Subject: Small air nipper for machine mounting

We sell automation parts from a catalogue to moulding shops, coil winders and small assembly shops. They ask for a pneumatic nipper that a machine can carry, to trim gates and wire ends. We expect to sell 3,000 a year. It should be a mid-priced tool.

It must cut 1.0 mm iron wire, 1.6 mm copper wire and 4 mm ABS, and give 590 N at the tips at 0.5 MPa. Supply is 0.4 to 0.5 MPa, filtered and lubricated, through one 6 mm tube from the machine's own 3/2 valve. If the air is cut, the jaws must open. Proof pressure is 0.75 MPa. Customers want a G1/4 inlet at the back and an Rp1/8 alternative at the side.

Existing brackets take a 36 mm square body, with M4 screws at 28 mm across by 30 mm along, entering up to 6 mm, on any of the four sides. Some use two M4 bolts right through, also 28 mm apart. Keep the whole tool under 175 mm long and 400 g, fitting included.

The tool leans over the work at one fixed slope, which you may choose between 30 and 45 degrees, and must cut flush with a flat surface. Expect a cut every ten seconds over two shifts, indoors, among plastic dust. Users must be able to change worn cutting parts with hand tools, leaving the tool on its bracket.

We have turning, milling and grinding in house, a small press shop and an assembly bench. Outside firms do castings, forgings, mouldings, sheet work, springs, heat treatment and plating.

## Design

**How much force fits in 36 mm**

The force at the tips comes first. Iron wire of 1 mm has a section of 0.785 mm², and at about 500 MPa it needs some 400 N. The brief asks for 590 N at the tips, so that governs. A cut every ten seconds over two shifts is about 1.4 million strokes a year, so the springs must be sized for fatigue.

The simplest cutter is a piston that pushes a blade straight at an anvil. Allowing 67 N for a return spring and seal, it would need (590 + 67) / 0.5 = 1,314 mm² of piston, which is 41 mm across. That doesn't fit in a 36 mm body, so the force has to be multiplied.

The bracket screws limit the bore. An M4 hole with 6 mm of thread needs 7.2 mm of drilling. With the holes 28 mm apart, the nearest corner of that drilling lies 16.4 mm from the axis. A 30 mm bore leaves 1.4 mm of metal there, and a 32 mm bore would leave 0.4 mm. I take 30 mm and run the piston directly in the body. A liner with a 1.5 mm wall would cut the bore to 27 mm and the tip force to about 500 N. Holes on neighbouring faces would run into each other, so the side rows start 23 mm from the rear and the top rows 18 mm, which leaves 1 mm between threads.

**A cone that squeezes two tails**

At 0.5 MPa the piston gives 0.5 × 707 = 353 N. The return spring takes 53 N at full stroke and the seal about 14 N, which leaves 286 N. The blades cross like pliers, and a hollow cone in the piston rides over their tails. A toggle would also multiply force, but mostly at the end of its stroke, and thick copper and ABS need force earlier. It also adds pivots.

The cone's half angle is 13 degrees where the jaws shut. With greased faces (friction 0.1), each tail's 143 N of thrust becomes 2.95 times as much sideways, or 422 N. The 46 to 26 mm lever raises that to about 750 N. The thrust's own moment, pivot friction and the steeper cone met with a 1 mm wire between the edges bring it down to about 650 N. At 19 degrees throughout, I would lose about a fifth of that and miss 590 N. At 13 degrees throughout, the stroke would be about 19 mm. So the cone flares on a 100 mm radius to about 19 degrees where the open tails bear, and the stroke is 15.4 mm.

Each blade opens 5.6 degrees, so the tips part by 2 × 26 × sin 5.6° = 5.1 mm. A 4 mm sprue goes in until its centre is about 7 mm from the tip along the bevel, which is 9.2 mm long with a rounded rear corner.

**Cutting flush on a slope**

The edges lie in a face that slopes at 36 degrees, and nothing may stand beyond its plane. At 30 degrees the nut under the pivot would foul the work. At 45 degrees the slanted face across the 9 mm blades gets shorter, and the edge with it. At 36 degrees the nut as drawn, 1.5 mm high, clears by 0.3 mm and the lower cheek by 0.2 mm. A standard thin nut can be 1.8 mm high, and then clears by only about 0.1 mm. The cheek clears only because of its 0.5 mm chamfer; a sharp corner would stick out.

**Blades, rivet and pin**

At mid edge the tool can give 800 N, so with the tail's force the pivot sees about 1,200 N. Two loose blades on a 4 mm pin would fall apart at every change. Instead a hollow rivet holds them as a set, with a hardened 9 mm journal carrying 1,200 / (8.98 × 3.2) = 42 MPa. The 4 mm pivot pin passes through the rivet and, with the work centred, takes only the piston's thrust.

The blades are tool steel, listed as O1 in place of a high-alloy grade. At 6,000 halves a year, one pair of forging dies for a common blank pays. The halves are then milled, hardened and ground. Each edge is ground 0.01 mm behind a flat abutment, so the abutments meet first and take the blow after a cut.

**Body, piston and cap**

The body holds about 50 cm³ of metal: 135 g in aluminium, or nearly 400 g in steel, which is the whole allowance. It is sawn from square 6061-T6 extrusion, bored, milled, honed and hard anodised. At 3,000 a year a casting would need tooling and still need most of this machining, with a risk of pores in an air cylinder.

The piston is 16MnCr5, because aluminium could not stand the contact of the tails. It is turned and case-hardened, then lands and cone are ground in one holding so that they run true. Its lands span 19 mm in the bore with 0.08 mm of play, and the waist between them holds grease.

The cap is turned aluminium on an M32 × 1 thread. Its skirt is the piston's rear stop. The thread isn't timed, so the side port points differently from tool to tool.

**Springs and air**

One tube means a single-acting piston, so springs open the jaws when the air goes. The return spring has 1.7 mm wire and gives 35 N at rest. The blade spring has 0.45 mm wire and sits 17 mm behind the pivot. It gives 2.8 N open and 5.1 N shut, and its fatigue margin is about 1.4. The return spring's, by the same sum, is only about 1.15.

From the tips to the cap is 132 mm. A straight fitting and the bend of its tube would use about all of the 43 mm left; a push-in elbow takes 23.6 mm. Elbow, tube, side plug, O-rings and nut are bought. The blade slot vents the spring's side. There are no cables.

**Assembly and blade changes**

The insert is pressed into the lower cheek. Return spring, greased piston and cap go in from the rear, and the cap is tightened to 15 N m on removable thread locker. Plug, elbow and tube follow. On the bench the blades are greased, riveted and given their spring. The tails are pinched and the set slides into the slot, then the pin goes in from above and the nut jams it. To change blades, only nut and pin come out, and the tails and cone are greased again.

**Check against the brief**

- 590 N at the tips at 0.5 MPa: met by calculation when freshly greased, at about 650 N. Missed on spent grease, at about 550 N, and dry, at about 420 N. Each tail must run on a roller: with a pin half its diameter, friction on spent grease falls from 0.15 to about 0.075, below the 0.1 that gives 650 N. Its room in the cone, its strength and the dry force have to be worked out, and its running in plastic dust tested; the blade set gets dearer.
- 1.0 mm iron wire: about 490 N greased at 0.4 MPa, against some 400 N. Spent grease leaves a bare 415 N, and dry, about 320 N won't do it; the rollers must mend both. To be tested.
- 1.6 mm copper and 4 mm ABS: both fit between the jaws. Soft copper needs about 2.01 × 220 = 442 N, more than spent grease gives at the tips at 0.4 MPa, so it needs the rollers too. The force for ABS has to be worked out; cutting to be tested. The back of a 4 mm sprue reaches the bevel's rounded corner, where the edge is no longer sharp. That happens only when it is pushed right in: 9.2 − 1.5 = 7.7 mm of the edge is sharp, so the catalogue tells users to hold the sprue with its centre 2 to 5.7 mm from the tip.
- Proof at 0.75 MPa: the 1.8 mm wall at the cap's seal sees 0.75 × 16.2 / 1.8 = 7 MPa, and the 1.4 mm behind the M4 drillings 0.75 × 15 / 1.4 = 8 MPa, against a yield of about 240 MPa. Met by calculation; leaks to be tested.
- Supply and ports: met, with one 6 mm tube, G1/4 behind and Rp1/8 at the side.
- Jaws open without air: met in normal use, as friction of 0.15 on spent grease is below tan 13° = 0.23, where the cone would lock, and the spring's 35 N beats the seal's 14 N. Not shown dry, where friction can pass 0.23 until the tails get rollers, and missed on poor grease with rigid work held off centre. That loads one tail only and puts a side load on the pivot pin, and the piston may then stay forward until the work is freed. Such work wants a floating mount. Existing brackets don't float, so rollers and return spring must free the piston there; the spring has to be worked out, and costs tip force.
- Brackets: met but for the label, with a 36 mm block, M4 patterns on four sides and two 4.3 mm through holes. At 25 mm long, the label would lap over M4 holes on top or at the sides; at 19 mm it clears them all by 0.7 mm. It still adds 0.1 mm on three faces, which a close bracket won't take, so it must move to the cap.
- Length: met, 155.6 mm with elbow.
- Mass: the pieces added up one by one come to about 365 g, under 400 g. The rollers and thicker root must fit in the 35 g left. To be weighed.
- Flush cut at one slope between 30 and 45 degrees: met at 36 degrees at the lower cheek, with 0.2 mm to spare. Not shown under a nut of full height: the blades' play in the slot takes half of its 0.08 mm, and tolerances can take the rest. The insert's flange must be sunk into the cheek.
- Duty and dust: missed at the jaw's root, and otherwise to be tested, the return spring above all. The open slot also lets dust reach the grease. I estimate 430 MPa at the jaw's root under a steady load, and perhaps three times that in the blow after hard wire, so the blades are wearing parts. A jaw that snaps can injure someone, so its root must be thickened until an endurance test shows that it outlasts the edge. Freshly greased rollers (friction 0.05) squeeze the tails with 3.52 instead of 2.95 times the thrust, so the steady load to allow for is 430 × 3.52 / 2.95, or about 510 MPa on today's root.
- Blade change on the bracket: met if the bracket leaves both pin and nut within reach. The buyer has to say whether existing ones do.
- Price: not costed, so a middle price isn't shown. A costing, rollers included, must come before release.

**Tails that need grease, jaws that may snap**

The model that follows still has sliding tails, the 1.7 mm return spring, the thin jaw root, the insert's flange below the cheek and the label on the block. All five hold up its release, as does the costing.

design.py (build123d, millimetres) builds the pieces and their assembly, and ends with product, the parts list, where each made piece names the folder of its shop programs. Its other words: bodies: what moves as one, the first standing still; joins: how the copies of a body hold; joints: a tree, each at 0 in the pose drawn; stops: copies that meet at the end of a range; followers: pushed along until they touch; springs: their two ends; order: each copy with the way it comes from, and how far; show: about six seconds of the product at work; set: formed after fitting; yearly: how many are made in a year; spec: the ratings, loads, sizes and flows of such a product; drives: what moves each axis; tools: tool points with their payload.

FILE: design.py
"""Single-acting air nipper with a 36 mm square body and a slant-edged wire blade set."""
from math import acos, asin, atan2, cos, degrees, hypot, pi, radians, sin, sqrt, tan

from build123d import *


# Body: the bore lies on X, the rear face at x = 0, the nose toward -X, the pivot along Z
SIDE = 36
EDGE_R = 0.5  # corners of the extruded bar
BLOCK_L = 72  # the full square part
BODY_L = 93
NOSE_W = 16
CHEEKS = 20  # over both cheeks
SWEEP_R = 12  # from the block down to a cheek
NOSE_BREAK = 0.5  # chamfer of the cheeks' front edges, outside and into the slot
SLOT_W = 9.1
SLOT_ROOT = 60
PIVOT_BACK = 7  # from the tip of the nose
PIVOT_D = 4
MOUNT_ACROSS, MOUNT_ALONG = 28, 30
TOP_ROW, SIDE_ROW = 18, 23  # first rows from the rear face
M4_D, M4_PITCH, M4_DRILL, M4_SINK = 4, 0.7, 3.3, 4.6
MOUNT_DEPTH = 6
TAP_ROOM = 1.2  # drilled on below an M4 thread
BOLT_D, BOLT_ROW = 4.3, 65  # through holes for M4 bolts, beside the slot
BORE_D, BORE_L = 30, 60.5  # honed, hard anodised and polished to Ra 0.4 or finer
SPRING_SEAT_D, SPRING_SEAT_L = 28.5, 1.5  # keeps the return spring off the bore's wall
THREAD_D, THREAD_PITCH = 32, 1  # M32 x 1 for the cap
THREAD_END = 9.5  # from the rear face
RELIEF_D, RELIEF_W = 32.4, 1.5  # behind the thread
SEAL_BORE_D, SEAL_BORE_L = 32.4, 3.4
LEAD_D, LEAD_L = 31, 1  # cone that leads the piston's seal into the bore
LEAD_IN = 0.3  # chamfer of seats and shaft ends
DRILL_POINT = 140

# Cap: its axis on Z, the shoulder at z = 0, the side port along +X
CAP_D, CAP_L, CAP_EDGE_R = 35, 20, 1.5
CAP_BREAK = 0.15  # edge of the shoulder, which seats on the body
PILOT_D, PILOT_L = 32.3, 1.2  # centres the cap, and keeps its seal well inside the body
CAP_GROOVE_D, CAP_GROOVE_W = 30, 2.15  # seats the seal and relieves the thread
CAP_THREAD_END = 10.7
SKIRT_D, SKIRT_L = 29.6, 12  # the piston's rear stop
HOLLOW_D, HOLLOW_L = 23, 13
INLET_D, INLET_PITCH, INLET_DRILL, INLET_SINK = 13.16, 1.337, 11.8, 13.6  # G1/4, ISO 228
INLET_DEPTH, INLET_DRILLED = 9, 14
PASSAGE_D = 6
PORT_D, PORT_PITCH, PORT_DRILL, PORT_SINK = 9.728, 0.907, 8.7, 11  # Rp1/8, ISO 7
PORT_Z = 10
PORT_DEPTH, PORT_DRILLED = 11, 13
PORT_LEAN = 32  # from upright toward the near side; the cap's thread isn't timed, so this differs from tool to tool
SPANNER_HOLE_D, SPANNER_HOLE_DEPTH = 4.2, 5  # plain, for a face spanner with 4 mm pins; the tool is mounted by its block alone
SPANNER_HOLES_APART, SPANNER_HOLE_TURN = 24, 135
CAP_SEAL = (30, 1.5)  # O-ring, bore and cord

# Blades, drawn shut: the pivot on Z, the jaw toward -X on the +Y side, the tail on the -Y side
BLADE_T, BLADE_W = 9, 20
JAW_L, JAW_R, JAW_KNEE = 26, 23, 9.5  # pivot to tip; radius of the jaw's back, which meets the flank this far from the pivot
OPEN = 5.6  # degrees that each blade stands open
HUB_R, LAP_R = 10.5, 11.2
LAP_ROOT_R, LAP_RELIEF = 1.6, 0.35  # the lap's floor is sunk round its ground pad, which gives its root room for this radius
PAD_R, PAD_FOOT_R = 8.6, 9.2
LAP_FRONT = 5.5  # the lap's shoulder on the jaw ends square this far from the pivot
LAP_REAR = 8.8  # likewise on the tail, where it stops the other half's heel
STOP_OPEN, HEEL_R = 8, 5.5  # out of the body each blade opens this far, so that the spring stays pressed into its pockets
LAP_PLAY = 0.01  # each lap face lies this far from the middle plane
NOTCH_D, NOTCH_X, NOTCH_Y = 3.2, -11.8, -0.8  # relief at the root of the jaw
TIP_DROP = 0.6  # the tip lies this far under the top face
SLANT = 36  # slope of the face that holds the cutting edge
WEDGE = 40  # between that face and the bevel
EDGE_BACK = 0.01  # the edge is ground this far behind the abutment, which so takes the blow after a cut
SCOOP_L, SCOOP_R = 9.2, 1.5  # the bevel's length along the edge, and its rear corner
TAIL_X, TAIL_Y = 46, 6.6  # where the cone bears on a shut tail
CROWN_R, CROWN_END = 28, 27  # the tail's polished crown, and the slope at which it ends
TAIL_END_R = 4.5
TAIL_GAP = 1.5  # from the middle to the tail's inner face
TAIL_KNEE = 18  # the tail tapers from here
TAIL_ROUND = 4  # its outer edges, which run in the cone
RUN_OUT_R, RUN_OUT_ANGLE = 12, 48  # the rounding fades out on this arc
ROOT_R = 1.7  # between hub and tail
POCKET_X, POCKET_D, POCKET_DEPTH = 17, 4.6, 3.5  # seats of the blade spring

# Hollow shoulder rivet of the blade set, its journal hardened and ground, its shank left soft
JOURNAL_D, SHANK_D = 9, 8  # holes in the upper and the lower blade
JOURNAL_PLAY, SHANK_PRESS = 0.02, 0.02  # off the journal, and onto the shank
HEAD_D, HEAD_T, HEAD_SEAT_D = 12, 0.9, 12.2
HEAD_ROOT_R = 0.3  # under the head, inside the lead-in of the blade's hole
HEAD_PLAY = 0.01  # under the head; with the gap between the laps, the upper blade has 0.03 of end float
FLARE_D = 9.4  # countersink in the lower blade; the rivet is flared over a mandrel, which keeps its bore
SINK = 0.1  # both ends lie this far under the blades' faces

# Piston: its axis on Z, the rear face of the head at z = 0, the cone opening toward +Z
PISTON_PLAY = 0.08
HEAD_L = 19  # over its lands, which guide it
GROOVE_Z, GROOVE_D, GROOVE_W = 4, 25.6, 3.15
WAIST_D, WAIST_FROM, WAIST_TO, WAIST_R = 20, 7.5, 16, 1  # between the lands; it holds the bore's grease
NOSE_D, NOSE_L = 24.2, 7  # centres the return spring
BOSS_D, BOSS_L = 15, 3.5
PISTON_ROOT_R = 0.5  # inside corners, for the quench
CONE = 13  # half angle where the jaws shut; any flatter, and it would lock itself when dry
BELL_R = 100  # from there the cone flares on this radius, to about 19 degrees where the open tails bear
CONE_END_D, CONE_DEPTH = 9.5, 25.5  # the drilling in which the cone runs out; it holds the cone's grease
PISTON_SEAL = (25, 2.5)  # O-ring, bore and cord

# Springs: wire, outside diameter, active coils, free length
RETURN_WIRE, RETURN_D, RETURN_COILS, RETURN_FREE = 1.7, 28, 4, 61
OPENER_WIRE, OPENER_D, OPENER_COILS, OPENER_FREE = 0.45, 4, 12, 16.5

# Pivot pin and the insert of the lower cheek: the head ties the top cheek, and the shoulder keeps both from pinching the blades
PIN_PLAY = 0.03  # off the pin, in both cheeks and the rivet
PIN_HEAD_D, PIN_SEAT_D = 4.5, 4.6
PIN_HEAD_H = 1.8  # sunk flush
PIN_SLOT_W, PIN_SLOT_DEPTH, PIN_SLOT_TURN = 0.8, 1, 40
M3_D, M3_PITCH, M3_DRILL = 3, 0.5, 2.5
PIN_THREAD_L = 6.5  # pin and nut end inside the plane of the jaws' slanted face
PIN_NECK_D, PIN_NECK_W = 2.3, 1.1
INSERT_D, INSERT_L, INSERT_PRESS = 6, 3, 0.06  # its seat is knurled
FLANGE_D, FLANGE_T = 8, 1  # the nut bears on it
SEAT_DRILL, SEAT_DRILLED, SEAT_REAMED = 5.8, 3.7, 3.2  # the insert's seat
NUT_AF, NUT_H = 5.5, 1.5  # thin nut M3

# Taper plug, DIN 906 R1/8, set with thread sealant
PLUG_L, PLUG_KEY, PLUG_SOCKET = 8, 5, 4
PLUG_SUNK = 0.4

# Push-in elbow: it seats on z = 0, its thread toward -Z, the tube from +X
# The O-ring under its hexagon, its grip ring and its inner seals come with it and are left undrawn
STUD_L = 7
STUD_AF, STUD_HEX_H = 16, 3
STUD_NECK_D, STUD_H = 10, 6
SWIVEL_D, SWIVEL_L = 6.2, 5
ELBOW_H, ELBOW_D = 17.5, 9.6
SOCKET_D, SOCKET_FROM, SOCKET_TO = 12.2, 5.5, 17
COLLAR_D, COLLAR_T, COLLAR_END = 11, 2, 20.4
SLEEVE_D, SLEEVE_L = 7.9, 6
LIP_D, LIP_L = 8.8, 1.2  # keeps the release collar in the socket
ELBOW_EDGE_R = 0.8  # of socket and collar
AIRWAY_D, BRANCH_D = 4.2, 3.8
TUBE_D, TUBE_BORE, TUBE_END = 6, 4, 30.5
TUBE_STOP = 5

# Label, left blank
LABEL_FROM, LABEL_W, LABEL_DROP, LABEL_T, LABEL_R = 26, 19, 6, 0.1, 3  # clear of the M4 countersinks on top and at the sides

# Air supply and rating
BAR_LOW, BAR_HIGH = 4, 5
CUTTING_N = 590  # rated, at the tips, at the higher pressure
EDGE_N = 800  # the most that it gives at mid edge, freshly greased
PISTON_SPEED = 150  # mm a second, as set by the host's valve and tube; an estimate


def turned(x, y, angle):
    """A point of the XY plane, turned about the origin."""
    a = radians(angle)
    return x * cos(a) - y * sin(a), x * sin(a) + y * cos(a)


def point_length(d):
    """Height of the cone that a drill leaves."""
    return d / 2 / tan(radians(DRILL_POINT / 2))


def on_crown(slope, r=CROWN_R):
    """The point of a tail's crown that has this slope, or one at radius r on the way to the crown's centre."""
    x, y = turned(0, -r, slope)
    return CROWN_X + x, CROWN_Y + y


def on_bell(slope):
    """Radius and height in the piston at which the cone's flare has this slope."""
    return BELL_Y - BELL_R * cos(radians(slope)), BELL_Z + BELL_R * sin(radians(slope))


def bell_centre(angle):
    """How far behind the pivot the centre of the cone's flare lies when it bears on tails that stand open by this angle."""
    cores = [turned(*on_crown(tenths / 10, CROWN_R - TAIL_ROUND), -angle) for tenths in range(10 * CROWN_END)]
    return max(x + sqrt((BELL_R + TAIL_ROUND) ** 2 - (BELL_Y - hypot(y, BLADE_T / 2 - TAIL_ROUND)) ** 2) for x, y in cores)


def on_heel(r):
    """The point of a heel's stop face at this distance from the pivot."""
    return turned(STOP_X, sqrt(r**2 - STOP_X**2), 2 * STOP_OPEN)


PIVOT_X = PIVOT_BACK - BODY_L
SWEEP_RISE = (SIDE - CHEEKS) / 2
SWEEP_X = -BLOCK_L - sqrt(SWEEP_R**2 - (SWEEP_R - SWEEP_RISE) ** 2)  # where the sweep meets the cheek
FLOOR_X = -BORE_L - SPRING_SEAT_L
CROWN_X, CROWN_Y = TAIL_X - CROWN_R * sin(radians(CONE)), CROWN_R * cos(radians(CONE)) - TAIL_Y
BELL_Y = TAIL_Y + BELL_R * cos(radians(CONE))
BELL_Z = -SKIRT_L - PIVOT_X - bell_centre(OPEN)
STROKE = bell_centre(OPEN) - bell_centre(0)
MOUTH_SLOPE = degrees(asin((HEAD_L + NOSE_L - BELL_Z) / BELL_R))
MOUTH, THROAT = on_bell(MOUTH_SLOPE), on_bell(CONE)
CONE_END = (CONE_END_D / 2, THROAT[1] - (THROAT[0] - CONE_END_D / 2) / tan(radians(CONE)))
RETURN_FITTED = -FLOOR_X - SKIRT_L - HEAD_L
OPENER_X, OPENER_Y = turned(POCKET_X, TAIL_GAP + POCKET_DEPTH, OPEN)
OPENER_FITTED = 2 * OPENER_Y - OPENER_D * tan(radians(OPEN))
TIP = Vector(-JAW_L, EDGE_BACK, BLADE_T / 2 - TIP_DROP)
EDGE_WAY = Vector(cos(radians(SLANT)), 0, -sin(radians(SLANT)))  # along the cutting edge, from the tip
SLANT_UP = Vector(sin(radians(SLANT)), 0, cos(radians(SLANT)))  # square to the slanted face, into the metal
BEVEL_UP = SLANT_UP * cos(radians(WEDGE)) - Vector(0, sin(radians(WEDGE)), 0)
STOP_X = LAP_REAR - LAP_ROOT_R + sqrt(LAP_ROOT_R**2 - (LAP_ROOT_R - 2 * (LAP_RELIEF + LAP_PLAY)) ** 2)  # where a heel meets the shoulder's root
HEEL = ((STOP_X - BLADE_W / 2 * sin(radians(2 * STOP_OPEN))) / cos(radians(2 * STOP_OPEN)), BLADE_W / 2)
TAPER = degrees(acos(CROWN_R / hypot(CROWN_X - TAIL_KNEE, CROWN_Y + BLADE_W / 2)) - atan2(CROWN_X - TAIL_KNEE, CROWN_Y + BLADE_W / 2))
END_X, END_Y = on_crown(CROWN_END, CROWN_R - TAIL_END_R)  # centre of the tail's end
TAIL_END = END_X + TAIL_END_R
RIVET_TOP = BLADE_T / 2 - SINK
HEAD_SEAT_DEPTH = SINK + HEAD_T + HEAD_PLAY
PIN_SHOULDER = -CHEEKS / 2 + INSERT_L


def mount_holes(first_row):
    """One face's mounting pattern: x, and the distance across the face."""
    return [(-row, way * MOUNT_ACROSS / 2) for row in (first_row, first_row + MOUNT_ALONG) for way in (-1, 1)]


def drilling(d, depth, thread_d=0, thread_depth=0, sink=0):
    """The room of a blind hole that goes down from z = 0; a tapped one has its thread and countersink."""
    mouth = [(d / 2, 0)]
    if thread_d:
        mouth = [(sink / 2, 0), (thread_d / 2, (thread_d - sink) / 2), (thread_d / 2, -thread_depth), (d / 2, -thread_depth)]
    with BuildPart(mode=Mode.PRIVATE) as hole:
        with BuildSketch(Plane.XZ):
            Polygon((0, 0), *mouth, (d / 2, -depth), (0, -depth - point_length(d)), align=None)
        revolve(axis=Axis.Z)
    return hole.part


def make_body():
    tapped = drilling(M4_DRILL, MOUNT_DEPTH + TAP_ROOM, M4_D, MOUNT_DEPTH, M4_SINK)
    with BuildPart() as body:
        with BuildSketch(Plane.YZ):
            RectangleRounded(SIDE, SIDE, EDGE_R)
        extrude(amount=-BODY_L)
        with BuildSketch():  # taper of the nose
            Polygon((-BLOCK_L, SIDE / 2), (-BODY_L, SIDE / 2), (-BODY_L, NOSE_W / 2), align=None)
            mirror(about=Plane.XZ)
        extrude(amount=SIDE, both=True, mode=Mode.SUBTRACT)
        with BuildSketch(Plane.XZ):  # sweep down to the cheeks
            with BuildLine():
                Polyline((-BLOCK_L, SIDE / 2), (-BODY_L, SIDE / 2), (-BODY_L, CHEEKS / 2), (SWEEP_X, CHEEKS / 2))
                RadiusArc((SWEEP_X, CHEEKS / 2), (-BLOCK_L, SIDE / 2), -SWEEP_R)
            make_face()
            mirror(about=Plane.XZ)
        extrude(amount=SIDE, both=True, mode=Mode.SUBTRACT)
        with Locations((-SLOT_ROOT, 0, 0)):  # blade slot, which also vents the spring's side
            Box(BODY_L, 2 * SIDE, SLOT_W, align=(Align.MAX, Align.CENTER, Align.CENTER), mode=Mode.SUBTRACT)
        chamfer(body.edges().filter_by(Axis.Y).group_by(Axis.X)[0], NOSE_BREAK)
        with BuildSketch():  # seal seat, thread, relief, lead-in, cylinder bore and spring seat
            relief_end = THREAD_END + RELIEF_W
            Polygon((0, 0), (0, SEAL_BORE_D / 2 + LEAD_IN), (-2 * LEAD_IN, SEAL_BORE_D / 2), (-SEAL_BORE_L, SEAL_BORE_D / 2),
                    (-SEAL_BORE_L - (SEAL_BORE_D - THREAD_D) / 2, THREAD_D / 2), (-THREAD_END, THREAD_D / 2), (-THREAD_END, RELIEF_D / 2),
                    (-relief_end, RELIEF_D / 2), (-relief_end, LEAD_D / 2), (-relief_end - LEAD_L, BORE_D / 2), (-BORE_L, BORE_D / 2),
                    (-BORE_L, SPRING_SEAT_D / 2), (FLOOR_X, SPRING_SEAT_D / 2), (FLOOR_X, 0), align=None)
        revolve(axis=Axis.X, mode=Mode.SUBTRACT)
        for turn, first_row in ((0, TOP_ROW), (90, SIDE_ROW), (180, TOP_ROW), (270, SIDE_ROW)):
            with Locations(Rot(turn, 0, 0)):
                with Locations(*[(x, y, SIDE / 2) for x, y in mount_holes(first_row)]):
                    add(tapped, mode=Mode.SUBTRACT)
        with BuildSketch(Plane.XZ):
            with Locations((-BOLT_ROW, MOUNT_ACROSS / 2), (-BOLT_ROW, -MOUNT_ACROSS / 2)):
                Circle(BOLT_D / 2)
        extrude(amount=SIDE, both=True, mode=Mode.SUBTRACT)
        with Locations((PIVOT_X, 0, CHEEKS / 2)):
            CounterBoreHole(PIVOT_D / 2, PIN_SEAT_D / 2, PIN_HEAD_H)
        with Locations(Location((PIVOT_X, 0, -CHEEKS / 2), (180, 0, 0))):  # seat of the insert
            CounterSinkHole(INSERT_D / 2, INSERT_D / 2 + LEAD_IN, SEAT_REAMED, counter_sink_angle=90)
            Hole(SEAT_DRILL / 2, SEAT_DRILLED)
    return body.part


def make_cap():
    inlet = drilling(INLET_DRILL, INLET_DRILLED, INLET_D, INLET_DEPTH, INLET_SINK)
    side_port = drilling(PORT_DRILL, PORT_DRILLED, PORT_D, PORT_DEPTH, PORT_SINK)
    spanner_hole = drilling(SPANNER_HOLE_D, SPANNER_HOLE_DEPTH)
    floor, groove_end = HOLLOW_L - SKIRT_L, -PILOT_L - CAP_GROOVE_W
    with BuildPart() as cap:
        with BuildSketch(Plane.XZ) as section:
            Polygon((PASSAGE_D / 2, CAP_L), (CAP_D / 2, CAP_L), (CAP_D / 2, CAP_BREAK), (CAP_D / 2 - CAP_BREAK, 0),
                    (PILOT_D / 2, 0), (PILOT_D / 2, -PILOT_L), (CAP_GROOVE_D / 2, -PILOT_L),
                    (CAP_GROOVE_D / 2, groove_end), (THREAD_D / 2, groove_end), (THREAD_D / 2, -CAP_THREAD_END + (THREAD_D - SKIRT_D) / 2),
                    (SKIRT_D / 2, -CAP_THREAD_END), (SKIRT_D / 2, LEAD_IN - SKIRT_L), (SKIRT_D / 2 - LEAD_IN, -SKIRT_L),
                    (HOLLOW_D / 2, -SKIRT_L), (HOLLOW_D / 2, floor), (PASSAGE_D / 2, floor), align=None)
            fillet(section.vertices().sort_by_distance((CAP_D / 2, CAP_L))[0], CAP_EDGE_R)
        revolve(axis=Axis.Z)
        with Locations((0, 0, CAP_L)):
            add(inlet, mode=Mode.SUBTRACT)
            with PolarLocations(SPANNER_HOLES_APART / 2, 2, SPANNER_HOLE_TURN):
                add(spanner_hole, mode=Mode.SUBTRACT)
        with Locations(Location((CAP_D / 2, 0, PORT_Z), (0, 90, 0))):
            add(side_port, mode=Mode.SUBTRACT)
    return cap.part


def make_piston():
    r, front = (BORE_D - PISTON_PLAY) / 2, HEAD_L + NOSE_L
    floor, groove_from, groove_to = front - CONE_DEPTH, GROOVE_Z - GROOVE_W / 2, GROOVE_Z + GROOVE_W / 2
    groove, waist = [(GROOVE_D / 2, groove_from), (GROOVE_D / 2, groove_to)], [(WAIST_D / 2, WAIST_FROM), (WAIST_D / 2, WAIST_TO)]
    with BuildPart() as piston:
        with BuildSketch(Plane.XZ) as section:
            with BuildLine():
                Polyline(THROAT, CONE_END, (CONE_END_D / 2, floor), (0, floor - point_length(CONE_END_D)),
                         (0, -BOSS_L), (BOSS_D / 2 - LEAD_IN, -BOSS_L), (BOSS_D / 2, LEAD_IN - BOSS_L), (BOSS_D / 2, 0),
                         (r - LEAD_IN, 0), (r, LEAD_IN), (r, groove_from), *groove, (r, groove_to),
                         (r, WAIST_FROM - LEAD_IN), (r - LEAD_IN, WAIST_FROM), *waist, (r - LEAD_IN, WAIST_TO), (r, WAIST_TO + LEAD_IN),
                         (r, HEAD_L - LEAD_IN), (r - LEAD_IN, HEAD_L), (NOSE_D / 2, HEAD_L), (NOSE_D / 2, front - LEAD_IN), (NOSE_D / 2 - LEAD_IN, front), MOUTH)
                RadiusArc(THROAT, MOUTH, BELL_R)
            make_face()
            fillet([section.vertices().sort_by_distance(root)[0] for root in ((BOSS_D / 2, 0), *groove, (NOSE_D / 2, HEAD_L))], PISTON_ROOT_R)
            fillet([section.vertices().sort_by_distance(root)[0] for root in waist], WAIST_R)
        revolve(axis=Axis.Z)
    return piston.part


def blade_outline(root_r=ROOT_R):
    """A blade half in plan."""
    half = BLADE_W / 2
    hub_x, root = sqrt(HUB_R**2 - half**2), (sqrt(HUB_R**2 - TAIL_GAP**2), -TAIL_GAP)
    end = (END_X + sqrt(TAIL_END_R**2 - (TAIL_GAP + END_Y) ** 2), -TAIL_GAP)
    with BuildSketch(mode=Mode.PRIVATE) as outline:
        with BuildLine():
            RadiusArc((-JAW_L, 0), (-JAW_KNEE, half), JAW_R)
            Polyline((-JAW_KNEE, half), HEEL, on_heel(HUB_R))
            RadiusArc(on_heel(HUB_R), root, HUB_R)
            Line(root, end)
            RadiusArc(end, on_crown(CROWN_END), TAIL_END_R)
            RadiusArc(on_crown(CROWN_END), on_crown(TAPER), CROWN_R)
            Polyline(on_crown(TAPER), (TAIL_KNEE, -half), (-hub_x, -half))
            RadiusArc((-hub_x, -half), (-HUB_R, 0), HUB_R)
            Line((-HUB_R, 0), (-JAW_L, 0))
        make_face()
        fillet(outline.vertices().sort_by_distance(root)[0], root_r)
        fillet(outline.vertices().sort_by_distance(on_heel(HUB_R))[0], HEEL_R)
    return outline.sketch


def tail_rounding_path():
    """The line that the tail's rounded edges follow: from the end, over the crown, along the taper, and out of the flank."""
    knee = (TAIL_KNEE, -BLADE_W / 2)
    with BuildLine(mode=Mode.PRIVATE) as path:
        RadiusArc((TAIL_END, END_Y), on_crown(CROWN_END), TAIL_END_R)
        RadiusArc(on_crown(CROWN_END), on_crown(TAPER), CROWN_R)
        taper = Line(on_crown(TAPER), knee)
        JernArc(knee, taper % 1, RUN_OUT_R, RUN_OUT_ANGLE)
    return Wire(path.edges())


def tail_shaving():
    """What the rounding takes off the two outer edges of a tail."""
    with BuildPart(mode=Mode.PRIVATE) as shaving:
        with BuildSketch(Plane.XZ.offset(-END_Y)):
            with Locations((TAIL_END - TAIL_ROUND, BLADE_T / 2 - TAIL_ROUND)):
                Rectangle(TAIL_ROUND + 1, TAIL_ROUND + 1, align=Align.MIN)
                Circle(TAIL_ROUND, mode=Mode.SUBTRACT)
        sweep(path=tail_rounding_path())
        mirror(about=Plane.XY)
    return shaving.part


def lap_room():
    """The recess in which the other half's hub and heel turn."""
    with BuildPart(mode=Mode.PRIVATE) as lap:
        with BuildSketch():
            Circle(LAP_R)
            with Locations((-LAP_FRONT, 0)):
                Rectangle(LAP_FRONT + LAP_REAR, 2 * BLADE_W, align=(Align.MIN, Align.CENTER))
        extrude(amount=BLADE_T / 2, both=True)
        fillet(lap.faces().filter_by(Axis.Z).edges(), LAP_ROOT_R)
    return lap.part


def blade_half(lap_side):
    """A blade half without its pivot hole; the lap is cut from its top (1) or its underside (-1)."""
    outline, shaving, lap = blade_outline(), tail_shaving(), lap_room()
    with BuildPart(mode=Mode.PRIVATE) as blade:
        extrude(outline, BLADE_T / 2, both=True)
        add(shaving, mode=Mode.SUBTRACT)
        with Locations((NOTCH_X, NOTCH_Y)):
            Hole(NOTCH_D / 2)
        with Locations((0, 0, lap_side * (BLADE_T / 2 - LAP_PLAY - LAP_RELIEF))):
            add(lap, mode=Mode.SUBTRACT)
        with Locations(Plane((0, 0, -lap_side * (LAP_PLAY + LAP_RELIEF)), z_dir=(0, 0, lap_side))):  # pad on which the other half runs
            Cone(PAD_FOOT_R, PAD_R, LAP_RELIEF, align=(Align.CENTER, Align.CENTER, Align.MIN))
        split(bisect_by=Plane(TIP, z_dir=SLANT_UP), keep=Keep.TOP)  # slanted face
        with BuildSketch(Plane(TIP + EDGE_WAY * SCOOP_L, x_dir=-EDGE_WAY, z_dir=-EDGE_WAY.cross(BEVEL_UP))) as scoop:  # bevel of the cutting edge
            Rectangle(JAW_L, BLADE_W, align=Align.MIN)
            fillet(scoop.vertices().sort_by_distance((0, 0))[0], SCOOP_R)
        extrude(amount=BLADE_W, both=True, mode=Mode.SUBTRACT)
        with Locations(Location((POCKET_X, -TAIL_GAP, 0), (-90, 0, 0))):
            Hole(POCKET_D / 2, POCKET_DEPTH)
    return blade.part


def make_upper_blade():
    half = blade_half(-1)
    with BuildPart() as blade:
        mirror(half, about=Plane.XZ)
        with Locations((0, 0, BLADE_T / 2)):  # journal, and seat of the rivet's head
            CounterBoreHole(JOURNAL_D / 2, HEAD_SEAT_D / 2, HEAD_SEAT_DEPTH)
        with Locations((0, 0, BLADE_T / 2 - HEAD_SEAT_DEPTH)):  # lead-in, which also holds the journal's grease
            CounterSinkHole(JOURNAL_D / 2, JOURNAL_D / 2 + LEAD_IN, counter_sink_angle=90)
    return blade.part


def make_lower_blade():
    half = blade_half(1)
    with BuildPart() as blade:
        add(half)
        with Locations(Location((0, 0, -BLADE_T / 2), (180, 0, 0))):  # the rivet is flared here
            CounterSinkHole(SHANK_D / 2, FLARE_D / 2, counter_sink_angle=90)
    return blade.part


def rivet(tail):
    """The joint rivet, with the given points of its section from the shank to the bore."""
    journal, under_head = (JOURNAL_D - JOURNAL_PLAY) / 2, RIVET_TOP - HEAD_T
    with BuildPart(mode=Mode.PRIVATE) as part:
        with BuildSketch(Plane.XZ) as section:
            Polygon((PIVOT_D / 2, RIVET_TOP - LEAD_IN), (PIVOT_D / 2 + LEAD_IN, RIVET_TOP), (HEAD_D / 2 - LEAD_IN, RIVET_TOP), (HEAD_D / 2, RIVET_TOP - LEAD_IN),
                    (HEAD_D / 2, under_head), (journal, under_head), (journal, -LAP_PLAY), ((SHANK_D + SHANK_PRESS) / 2, -LAP_PLAY), *tail, align=None)
            fillet(section.vertices().sort_by_distance((journal, under_head))[0], HEAD_ROOT_R)
        revolve(axis=Axis.Z)
    return part.part


def make_joint_rivet():
    shank, flare = (SHANK_D + SHANK_PRESS) / 2, FLARE_D / 2 - SINK
    return rivet([(shank, flare - shank - RIVET_TOP), (flare, -RIVET_TOP), (PIVOT_D / 2, -RIVET_TOP)])


def make_pivot_pin():
    r, head, top, end = (PIVOT_D - PIN_PLAY) / 2, PIN_HEAD_D / 2, CHEEKS / 2, PIN_SHOULDER - PIN_THREAD_L
    with BuildPart() as pin:
        with BuildSketch(Plane.XZ):
            Polygon((0, top), (head - LEAD_IN / 2, top), (head, top - LEAD_IN / 2), (head, top - PIN_HEAD_H), (r, top - PIN_HEAD_H),
                    (r, PIN_SHOULDER + LEAD_IN / 2), (r - LEAD_IN / 2, PIN_SHOULDER),
                    (PIN_NECK_D / 2, PIN_SHOULDER), (PIN_NECK_D / 2, PIN_SHOULDER - PIN_NECK_W), (M3_D / 2, PIN_SHOULDER - PIN_NECK_W),
                    (M3_D / 2, end + LEAD_IN), (M3_D / 2 - LEAD_IN, end), (0, end), align=None)
        revolve(axis=Axis.Z)
        with Locations((0, 0, top)):
            Box(PIN_SLOT_W, 2 * PIVOT_D, 2 * PIN_SLOT_DEPTH, mode=Mode.SUBTRACT)
    return pin.part


def make_cheek_insert():
    r = (INSERT_D + INSERT_PRESS) / 2
    with BuildPart() as insert:
        with BuildSketch(Plane.XZ):
            Polygon((M3_D / 2, INSERT_L), (r - LEAD_IN / 2, INSERT_L), (r, INSERT_L - LEAD_IN), (r, 0), (FLANGE_D / 2, 0),
                    (FLANGE_D / 2, -FLANGE_T), (M3_D / 2, -FLANGE_T), align=None)
        revolve(axis=Axis.Z)
    return insert.part


def tube(outside, bore, length):
    with BuildPart(mode=Mode.PRIVATE) as part:
        with BuildSketch():
            Circle(outside / 2)
            Circle(bore / 2, mode=Mode.SUBTRACT)
        extrude(amount=length)
    return part.part


def make_return_spring():
    return tube(RETURN_D, RETURN_D - 2 * RETURN_WIRE, RETURN_FITTED)


def make_blade_spring():
    return tube(OPENER_D, OPENER_D - 2 * OPENER_WIRE, OPENER_FITTED)


def make_label():
    with BuildPart() as label:
        with BuildSketch(Plane.YZ):
            RectangleRounded(SIDE + 2 * LABEL_T, SIDE + 2 * LABEL_T, EDGE_R + LABEL_T)
            RectangleRounded(SIDE, SIDE, EDGE_R, mode=Mode.SUBTRACT)
            with Locations((0, SIDE / 2 - LABEL_DROP)):
                Rectangle(2 * SIDE, SIDE, align=(Align.CENTER, Align.MAX), mode=Mode.SUBTRACT)
        extrude(amount=LABEL_W)
        fillet(label.edges().filter_by(Axis.Y).group_by(Axis.Z)[0], LABEL_R)
    return label.part


# Bought pieces
def o_ring(bore, cord):
    with BuildPart(mode=Mode.PRIVATE) as ring:
        Torus((bore + cord) / 2, cord / 2)
    return ring.part


def make_piston_seal():
    return o_ring(*PISTON_SEAL)


def make_cap_seal():
    return o_ring(*CAP_SEAL)


def make_nut():
    with BuildPart() as nut:
        Cylinder(NUT_AF / sqrt(3), NUT_H, align=(Align.CENTER, Align.CENTER, Align.MIN))
        chamfer(nut.edges().filter_by(GeomType.CIRCLE), LEAD_IN)
        with BuildSketch():
            RegularPolygon(NUT_AF / 2, 6, major_radius=False)
            Circle(M3_D / 2, mode=Mode.SUBTRACT)
        extrude(amount=NUT_H, mode=Mode.INTERSECT)
    return nut.part


def make_port_plug():
    with BuildPart() as plug:
        Cylinder(PORT_D / 2, PLUG_L, align=(Align.CENTER, Align.CENTER, Align.MAX))  # the thread tapers 1:16 about this diameter
        chamfer(plug.edges().filter_by(GeomType.CIRCLE), 0.6 * PORT_PITCH)
        with BuildSketch():
            RegularPolygon(PLUG_KEY / 2, 6, major_radius=False)
        extrude(amount=-PLUG_SOCKET, mode=Mode.SUBTRACT)
        CounterSinkHole(PLUG_KEY / 2 - LEAD_IN, PLUG_KEY / sqrt(3) + LEAD_IN, PLUG_SOCKET, counter_sink_angle=120)
    return plug.part


def make_elbow_stud():
    up = (Align.CENTER, Align.CENTER, Align.MIN)
    with BuildPart() as stud:
        Cylinder(INLET_D / 2, STUD_L, align=(Align.CENTER, Align.CENTER, Align.MAX))
        chamfer(stud.faces().sort_by(Axis.Z)[0].edges(), 0.6 * INLET_PITCH)
        with BuildSketch():
            RegularPolygon(STUD_AF / 2, 6, major_radius=False, rotation=30)
        extrude(amount=STUD_HEX_H)
        Cylinder(STUD_NECK_D / 2, STUD_H, align=up)
        Cylinder(SWIVEL_D / 2, STUD_H + SWIVEL_L, align=up)  # the elbow's body sits on this
        Hole(AIRWAY_D / 2)
    return stud.part


def make_elbow_body():
    up = (Align.CENTER, Align.CENTER, Align.MIN)
    branch = Plane((0, 0, ELBOW_H), z_dir=(1, 0, 0))
    with BuildPart() as elbow:
        with BuildSketch(branch.offset(SOCKET_FROM)):
            Circle(SOCKET_D / 2)
        extrude(amount=SOCKET_TO - SOCKET_FROM)
        fillet(elbow.edges().filter_by(GeomType.CIRCLE), ELBOW_EDGE_R)
        with Locations(branch):
            Cylinder(ELBOW_D / 2, SOCKET_FROM, align=up)
        with Locations((0, 0, STUD_H)):
            Cylinder(ELBOW_D / 2, ELBOW_H - STUD_H, align=up)
        with Locations((0, 0, ELBOW_H)):
            Sphere(ELBOW_D / 2)
        with Locations((0, 0, STUD_H)):  # airway
            Cylinder(SWIVEL_D / 2, SWIVEL_L, align=up, mode=Mode.SUBTRACT)
            Cylinder(AIRWAY_D / 2, ELBOW_H - STUD_H + TUBE_BORE / 2, align=up, mode=Mode.SUBTRACT)
        for d, start in ((BRANCH_D, 0), (TUBE_D, TUBE_STOP), (SLEEVE_D, SOCKET_TO - SLEEVE_L)):
            with Locations(branch.offset(start)):
                Cylinder(d / 2, SOCKET_TO, align=up, mode=Mode.SUBTRACT)
        with Locations(branch.offset(SOCKET_TO - SLEEVE_L)):
            Cylinder(LIP_D / 2, COLLAR_END - COLLAR_T - SOCKET_TO + LIP_L, align=up, mode=Mode.SUBTRACT)
    return elbow.part


def make_elbow_collar():
    face = Plane((COLLAR_END, 0, ELBOW_H), z_dir=(-1, 0, 0))
    with BuildPart() as collar:
        with BuildSketch(face):
            Circle(COLLAR_D / 2)
        extrude(amount=COLLAR_T)
        fillet(collar.edges().filter_by(GeomType.CIRCLE), ELBOW_EDGE_R)
        with BuildSketch(face):
            Circle(SLEEVE_D / 2)
        extrude(amount=COLLAR_T + SLEEVE_L)
        with BuildSketch(face.offset(COLLAR_T + SLEEVE_L)):
            Circle(LIP_D / 2)
        extrude(amount=-LIP_L)
        with Locations(face):
            Hole(TUBE_D / 2)
    return collar.part


def make_air_tube():
    return tube(TUBE_D, TUBE_BORE, TUBE_END - TUBE_STOP)


AXIS_Z = SIDE / 2
PIVOT = (PIVOT_X, 0, AXIS_Z)
PORT_WAY = (0, -sin(radians(PORT_LEAN)), cos(radians(PORT_LEAN)))
BODY_AT = Pos(0, 0, AXIS_Z)
CAP_AT = Plane((0, 0, AXIS_Z), x_dir=PORT_WAY, z_dir=(1, 0, 0)).location
PISTON_AT = Plane((-SKIRT_L, 0, AXIS_Z), z_dir=(-1, 0, 0)).location
ELBOW_AT = Plane((CAP_L, 0, AXIS_Z), x_dir=(0, -1, 0), z_dir=(1, 0, 0)).location
PIVOT_AT = Pos(PIVOT)
UNDER_INSERT = -CHEEKS / 2 - FLANGE_T

if __name__ == "__main__":
    assembly = Compound(children=[
        BODY_AT * make_body(),  # Body-1
        CAP_AT * make_cap(),  # Cap-1
        CAP_AT * Pos(0, 0, -PILOT_L - CAP_GROOVE_W / 2) * make_cap_seal(),  # Cap seal-1
        PISTON_AT * make_piston(),  # Piston-1
        PISTON_AT * Pos(0, 0, GROOVE_Z) * make_piston_seal(),  # Piston seal-1
        PISTON_AT * Pos(0, 0, HEAD_L) * make_return_spring(),  # Return spring-1
        PIVOT_AT * Rot(0, 0, OPEN) * make_upper_blade(),  # Upper blade-1
        PIVOT_AT * Rot(0, 0, -OPEN) * make_lower_blade(),  # Lower blade-1
        PIVOT_AT * make_joint_rivet(),  # Joint rivet-1
        PIVOT_AT * Pos(OPENER_X, OPENER_FITTED / 2, 0) * Rot(90, 0, 0) * make_blade_spring(),  # Blade spring-1
        PIVOT_AT * Rot(0, 0, PIN_SLOT_TURN) * make_pivot_pin(),  # Pivot pin-1
        PIVOT_AT * Pos(0, 0, -CHEEKS / 2) * make_cheek_insert(),  # Cheek insert-1
        PIVOT_AT * Location((0, 0, UNDER_INSERT), (180, 0, 0)) * make_nut(),  # Nut-1
        CAP_AT * Location((CAP_D / 2 - PLUG_SUNK, 0, PORT_Z), (0, 90, 0)) * make_port_plug(),  # Port plug-1
        ELBOW_AT * make_elbow_stud(),  # Elbow stud-1
        ELBOW_AT * make_elbow_body(),  # Elbow body-1
        ELBOW_AT * make_elbow_collar(),  # Elbow collar-1
        ELBOW_AT * Location((TUBE_STOP, 0, ELBOW_H), (0, 90, 0)) * make_air_tube(),  # Air tube-1
        BODY_AT * Pos(-LABEL_FROM - LABEL_W, 0, 0) * make_label(),  # Label-1
    ])


def thread(male, d, pitch, start, end):
    return {"male": male, "d": d, "pitch": pitch, "from": list(start), "to": list(end)}


def edge_point(from_tip, angle):
    """A point on the cutting edge of the blade that stands open by this angle."""
    return list((PIVOT_AT * Rot(0, 0, angle) * Pos(TIP + EDGE_WAY * from_tip)).position)


def thrust(bar):
    """Newtons on the piston."""
    return round(bar / 10 * pi / 4 * BORE_D**2)


ELBOW = "slim push-in elbow G1/4, 6 mm tube, 10 bar"
TUBE_MOUTH = [CAP_L + ELBOW_H, 1 - TUBE_END, AXIS_Z]

# Supply: air at 4 to 5 bar from the host machine's normally closed 3/2 valve, through tube, elbow and cap to the piston.
# The piston's cone squeezes both tails; the stroke ends when the jaws' abutments meet, with 3 mm left in the bore for wear.
# At 5 bar, 353 N less spring and seal leaves 286 N. With greased faces (friction 0.1), cone and levers raise that to about 650 N
# on a 1 mm wire at the tips, and 490 N at 4 bar; on spent grease (0.15), to 550 and 415 N. The slot vents the spring's side.
# Lubricants: lithium grease for NBR in the bore and the piston's waist; MoS2 grease on cone, tails, laps, rivet and pin, renewed at each blade change.
# The host's stop circuit vents that valve, and the two springs open the jaws. The tool has no electric parts.
product = {
    "name": "Air nipper, 36 mm square body",
    "yearly": 3000,
    "pieces": {
        "Body": {"folder": "body", "material": "aluminium 6061-T6", "finish": "#b4c2b6 anodised aluminium",
                 "threads": [thread(False, THREAD_D, THREAD_PITCH, (-SEAL_BORE_L, 0, 0), (-THREAD_END, 0, 0))]},
        "Cap": {"folder": "cap", "material": "aluminium 6061-T6", "finish": "#17171a anodised aluminium",
                "threads": [thread(True, THREAD_D, THREAD_PITCH, (0, 0, -PILOT_L - CAP_GROOVE_W), (0, 0, -CAP_THREAD_END))]},
        "Piston": {"folder": "piston", "material": "case-hardening steel 16MnCr5", "finish": "steel"},
        "Return spring": {"folder": "return_spring", "material": "spring steel", "finish": "steel"},
        "Upper blade": {"folder": "upper_blade", "material": "tool steel O1", "finish": "steel"},  # O1 stands for a high-alloy blade steel
        "Lower blade": {"folder": "lower_blade", "material": "tool steel O1", "finish": "steel"},
        "Joint rivet": {"folder": "joint_rivet", "material": "case-hardening steel 16MnCr5", "finish": "steel", "set": True},
        "Blade spring": {"folder": "blade_spring", "material": "spring steel", "finish": "steel"},
        "Pivot pin": {"folder": "pivot_pin", "material": "case-hardening steel 16MnCr5", "finish": "blackened steel",
                      "threads": [thread(True, M3_D, M3_PITCH, (0, 0, PIN_SHOULDER - PIN_NECK_W), (0, 0, PIN_SHOULDER - PIN_THREAD_L))]},
        "Cheek insert": {"folder": "cheek_insert", "material": "free-cutting steel 11SMnPb30", "finish": "blackened steel",
                         "threads": [thread(False, M3_D, M3_PITCH, (0, 0, INSERT_L), (0, 0, -FLANGE_T))]},
        "Label": {"folder": "label", "material": "PET", "finish": "#c9c8cc plastic"},  # silver self-adhesive film
        "Piston seal": {"bought": "ORING 25x2.5", "material": "rubber NBR"},
        "Cap seal": {"bought": "ORING 30x1.5", "material": "rubber NBR"},
        "Nut": {"bought": "ISO4035 M3"},  # jams the pin in the insert
        "Port plug": {"bought": "taper screw plug DIN906 R1/8, steel, hexagon socket 5", "material": "mild steel S235", "finish": "blackened steel", "grams": 3.6,
                      "threads": [{**thread(True, PORT_D, PORT_PITCH, (0, 0, 0), (0, 0, -PLUG_L)), "taper": "1:16"}]},
        "Elbow stud": {"bought": ELBOW, "material": "brass", "finish": "nickel", "grams": 15,
                       "threads": [thread(True, INLET_D, INLET_PITCH, (0, 0, 0), (0, 0, -STUD_L))]},
        "Elbow body": {"bought": ELBOW, "material": "pbt", "finish": "black plastic", "grams": 2.3},
        "Elbow collar": {"bought": ELBOW, "material": "pom", "finish": "#4a68c4 plastic", "grams": 0.4},
        "Air tube": {"bought": "polyurethane air tube 6 x 4, 10 bar", "material": "TPU", "finish": "black plastic", "grams": 0.5},
    },
    "bodies": {
        "frame": ["Body-1"],  # with the elbow, whose body swivels by hand and whose collar is pushed in to free the tube
        "piston": ["Piston-1", "Piston seal-1"],
        "upper blade": ["Upper blade-1"],
        "lower blade": ["Lower blade-1", "Joint rivet-1"],
    },
    "joins": [
        ["Cheek insert-1", "Body-1", "press"],
        ["Cap-1", "Body-1", "glue"],  # removable thread locker; the cap is tightened to 15 N m
        ["Joint rivet-1", "Lower blade-1", "press"],
        ["Joint rivet-1", "Lower blade-1", "stake"],
        ["Air tube-1", "Elbow body-1", "press"],  # pushed in by hand, and held by the elbow's grip ring
        ["Label-1", "Body-1", "glue"],
    ],
    "joints": [
        {"name": "piston", "type": "slide", "on": "frame", "moves": "piston", "at": [-SKIRT_L - HEAD_L / 2, 0, AXIS_Z], "axis": [-1, 0, 0], "range": [0, STROKE]},
        # The upper blade turns on the rivet, and the rivet on the pin; both angles are taken from the body
        {"name": "upper blade", "type": "hinge", "on": "frame", "moves": "upper blade", "at": PIVOT, "axis": [0, 0, -1], "range": [0, OPEN]},
        {"name": "lower blade", "type": "hinge", "on": "frame", "moves": "lower blade", "at": PIVOT, "axis": [0, 0, 1], "range": [0, OPEN]},
    ],
    "followers": [
        {"joint": "upper blade", "between": ["Upper blade-1", "Piston-1"], "toward": -1},
        {"joint": "lower blade", "between": ["Lower blade-1", "Piston-1"], "toward": -1},
    ],
    "stops": [
        # The forward stop acts through both tails, when the jaws' abutments meet; only the rear one is listed
        {"joint": "piston", "at": 0, "between": ["Piston-1", "Cap-1"]},
    ],
    "springs": [
        {"copy": "Return spring-1", "from": ["frame", [FLOOR_X, 0, AXIS_Z]], "to": ["piston", [-SKIRT_L - HEAD_L, 0, AXIS_Z]]},
        {"copy": "Blade spring-1", "from": ["upper blade", [PIVOT_X + OPENER_X, OPENER_FITTED / 2, AXIS_Z]],
         "to": ["lower blade", [PIVOT_X + OPENER_X, -OPENER_FITTED / 2, AXIS_Z]]},
    ],
    # The thrusts are those of the air alone, before the return spring and the seal take their share
    "drives": [{"joint": "piston", "by": ["Body-1", "Piston-1"], "rated": thrust(BAR_LOW), "peak": thrust(BAR_HIGH), "speed": PISTON_SPEED, "brake": False}],
    "tools": [{"on": "Upper blade-1", "at": edge_point(0, OPEN), "payload_kg": 0}],  # it cuts, and carries nothing
    "order": [
        {"put": ["Body-1"]},
        {"put": ["Cheek insert-1"], "from": [0, 0, -1], "travel": 15},
        {"put": ["Return spring-1"], "from": [1, 0, 0], "travel": 65},
        {"group": "piston", "steps": [{"put": ["Piston-1"]}, {"put": ["Piston seal-1"], "from": [1, 0, 0], "travel": 15}]},
        {"put": ["@piston"], "from": [1, 0, 0], "travel": 45},  # bore and seal are greased, and the waist is packed
        {"group": "cap", "steps": [{"put": ["Cap-1"]}, {"put": ["Cap seal-1"], "from": [-1, 0, 0], "travel": 22}]},
        {"put": ["@cap"], "from": [1, 0, 0], "travel": 25},
        {"put": ["Port plug-1"], "from": PORT_WAY, "travel": 15},
        {"put": ["Elbow stud-1", "Elbow body-1", "Elbow collar-1"], "from": [1, 0, 0], "travel": 12},
        {"put": ["Air tube-1"], "from": [0, -1, 0], "travel": 20},
        {"group": "blade set", "steps": [
            {"put": ["Lower blade-1"]},
            {"put": ["Upper blade-1"], "from": [0, 0, 1], "travel": 15},  # laps and journal are greased
            {"put": ["Joint rivet-1"], "from": [0, 0, 1], "travel": 15},
            {"put": ["Blade spring-1"], "from": [0, 0, 1], "travel": 15},  # squeezed between the tails, which stand open at their stop
        ]},
        {"put": ["@blade set"], "from": [-1, 0, 0], "travel": 62},  # with its tails greased and pinched; the drilling behind the cone is packed with grease
        {"put": ["Pivot pin-1"], "from": [0, 0, 1], "travel": 35},
        {"put": ["Nut-1"], "from": [0, 0, -1], "travel": 10},
        {"put": ["Label-1"], "from": [0, 0, 1], "travel": 10},
    ],
    "show": [
        {"move": {"piston": STROKE}, "seconds": 1.5},
        {"move": {"piston": 0}, "seconds": 1.5},
        {"move": {"piston": STROKE}, "seconds": 0.6},
        {"move": {"piston": 0}, "seconds": 0.9},
        {"move": {"piston": STROKE}, "seconds": 0.6},
        {"move": {"piston": 0}, "seconds": 0.9},
    ],
    "spec": {
        "grams": 365,
        "mates": [["Cap-1", "G1/4"], ["Body-1", "M4"]],
        "work": [{"drive": "piston", "by": "fluid", "out": "upper blade", "travel": OPEN, "newtons": CUTTING_N * JAW_L, "rated": thrust(BAR_HIGH)}],
        "loads": [{"in": "Body-1", "bar": 1.5 * BAR_HIGH}, {"in": "Cap-1", "bar": 1.5 * BAR_HIGH},
                  {"on": "Upper blade-1", "newtons": EDGE_N, "way": [0, -1, 0], "at": edge_point(SCOOP_L / 2, OPEN)},
                  {"on": "Lower blade-1", "newtons": EDGE_N, "way": [0, 1, 0], "at": edge_point(SCOOP_L / 2, -OPEN)}],
        # The valve that opens and shuts this passage is the host's
        "flows": [{"of": "air", "bar": BAR_HIGH, "in": TUBE_MOUTH, "out": [HOLLOW_L - SKIRT_L - 2, 0, AXIS_Z], "bore": 3.5}],
    },
}
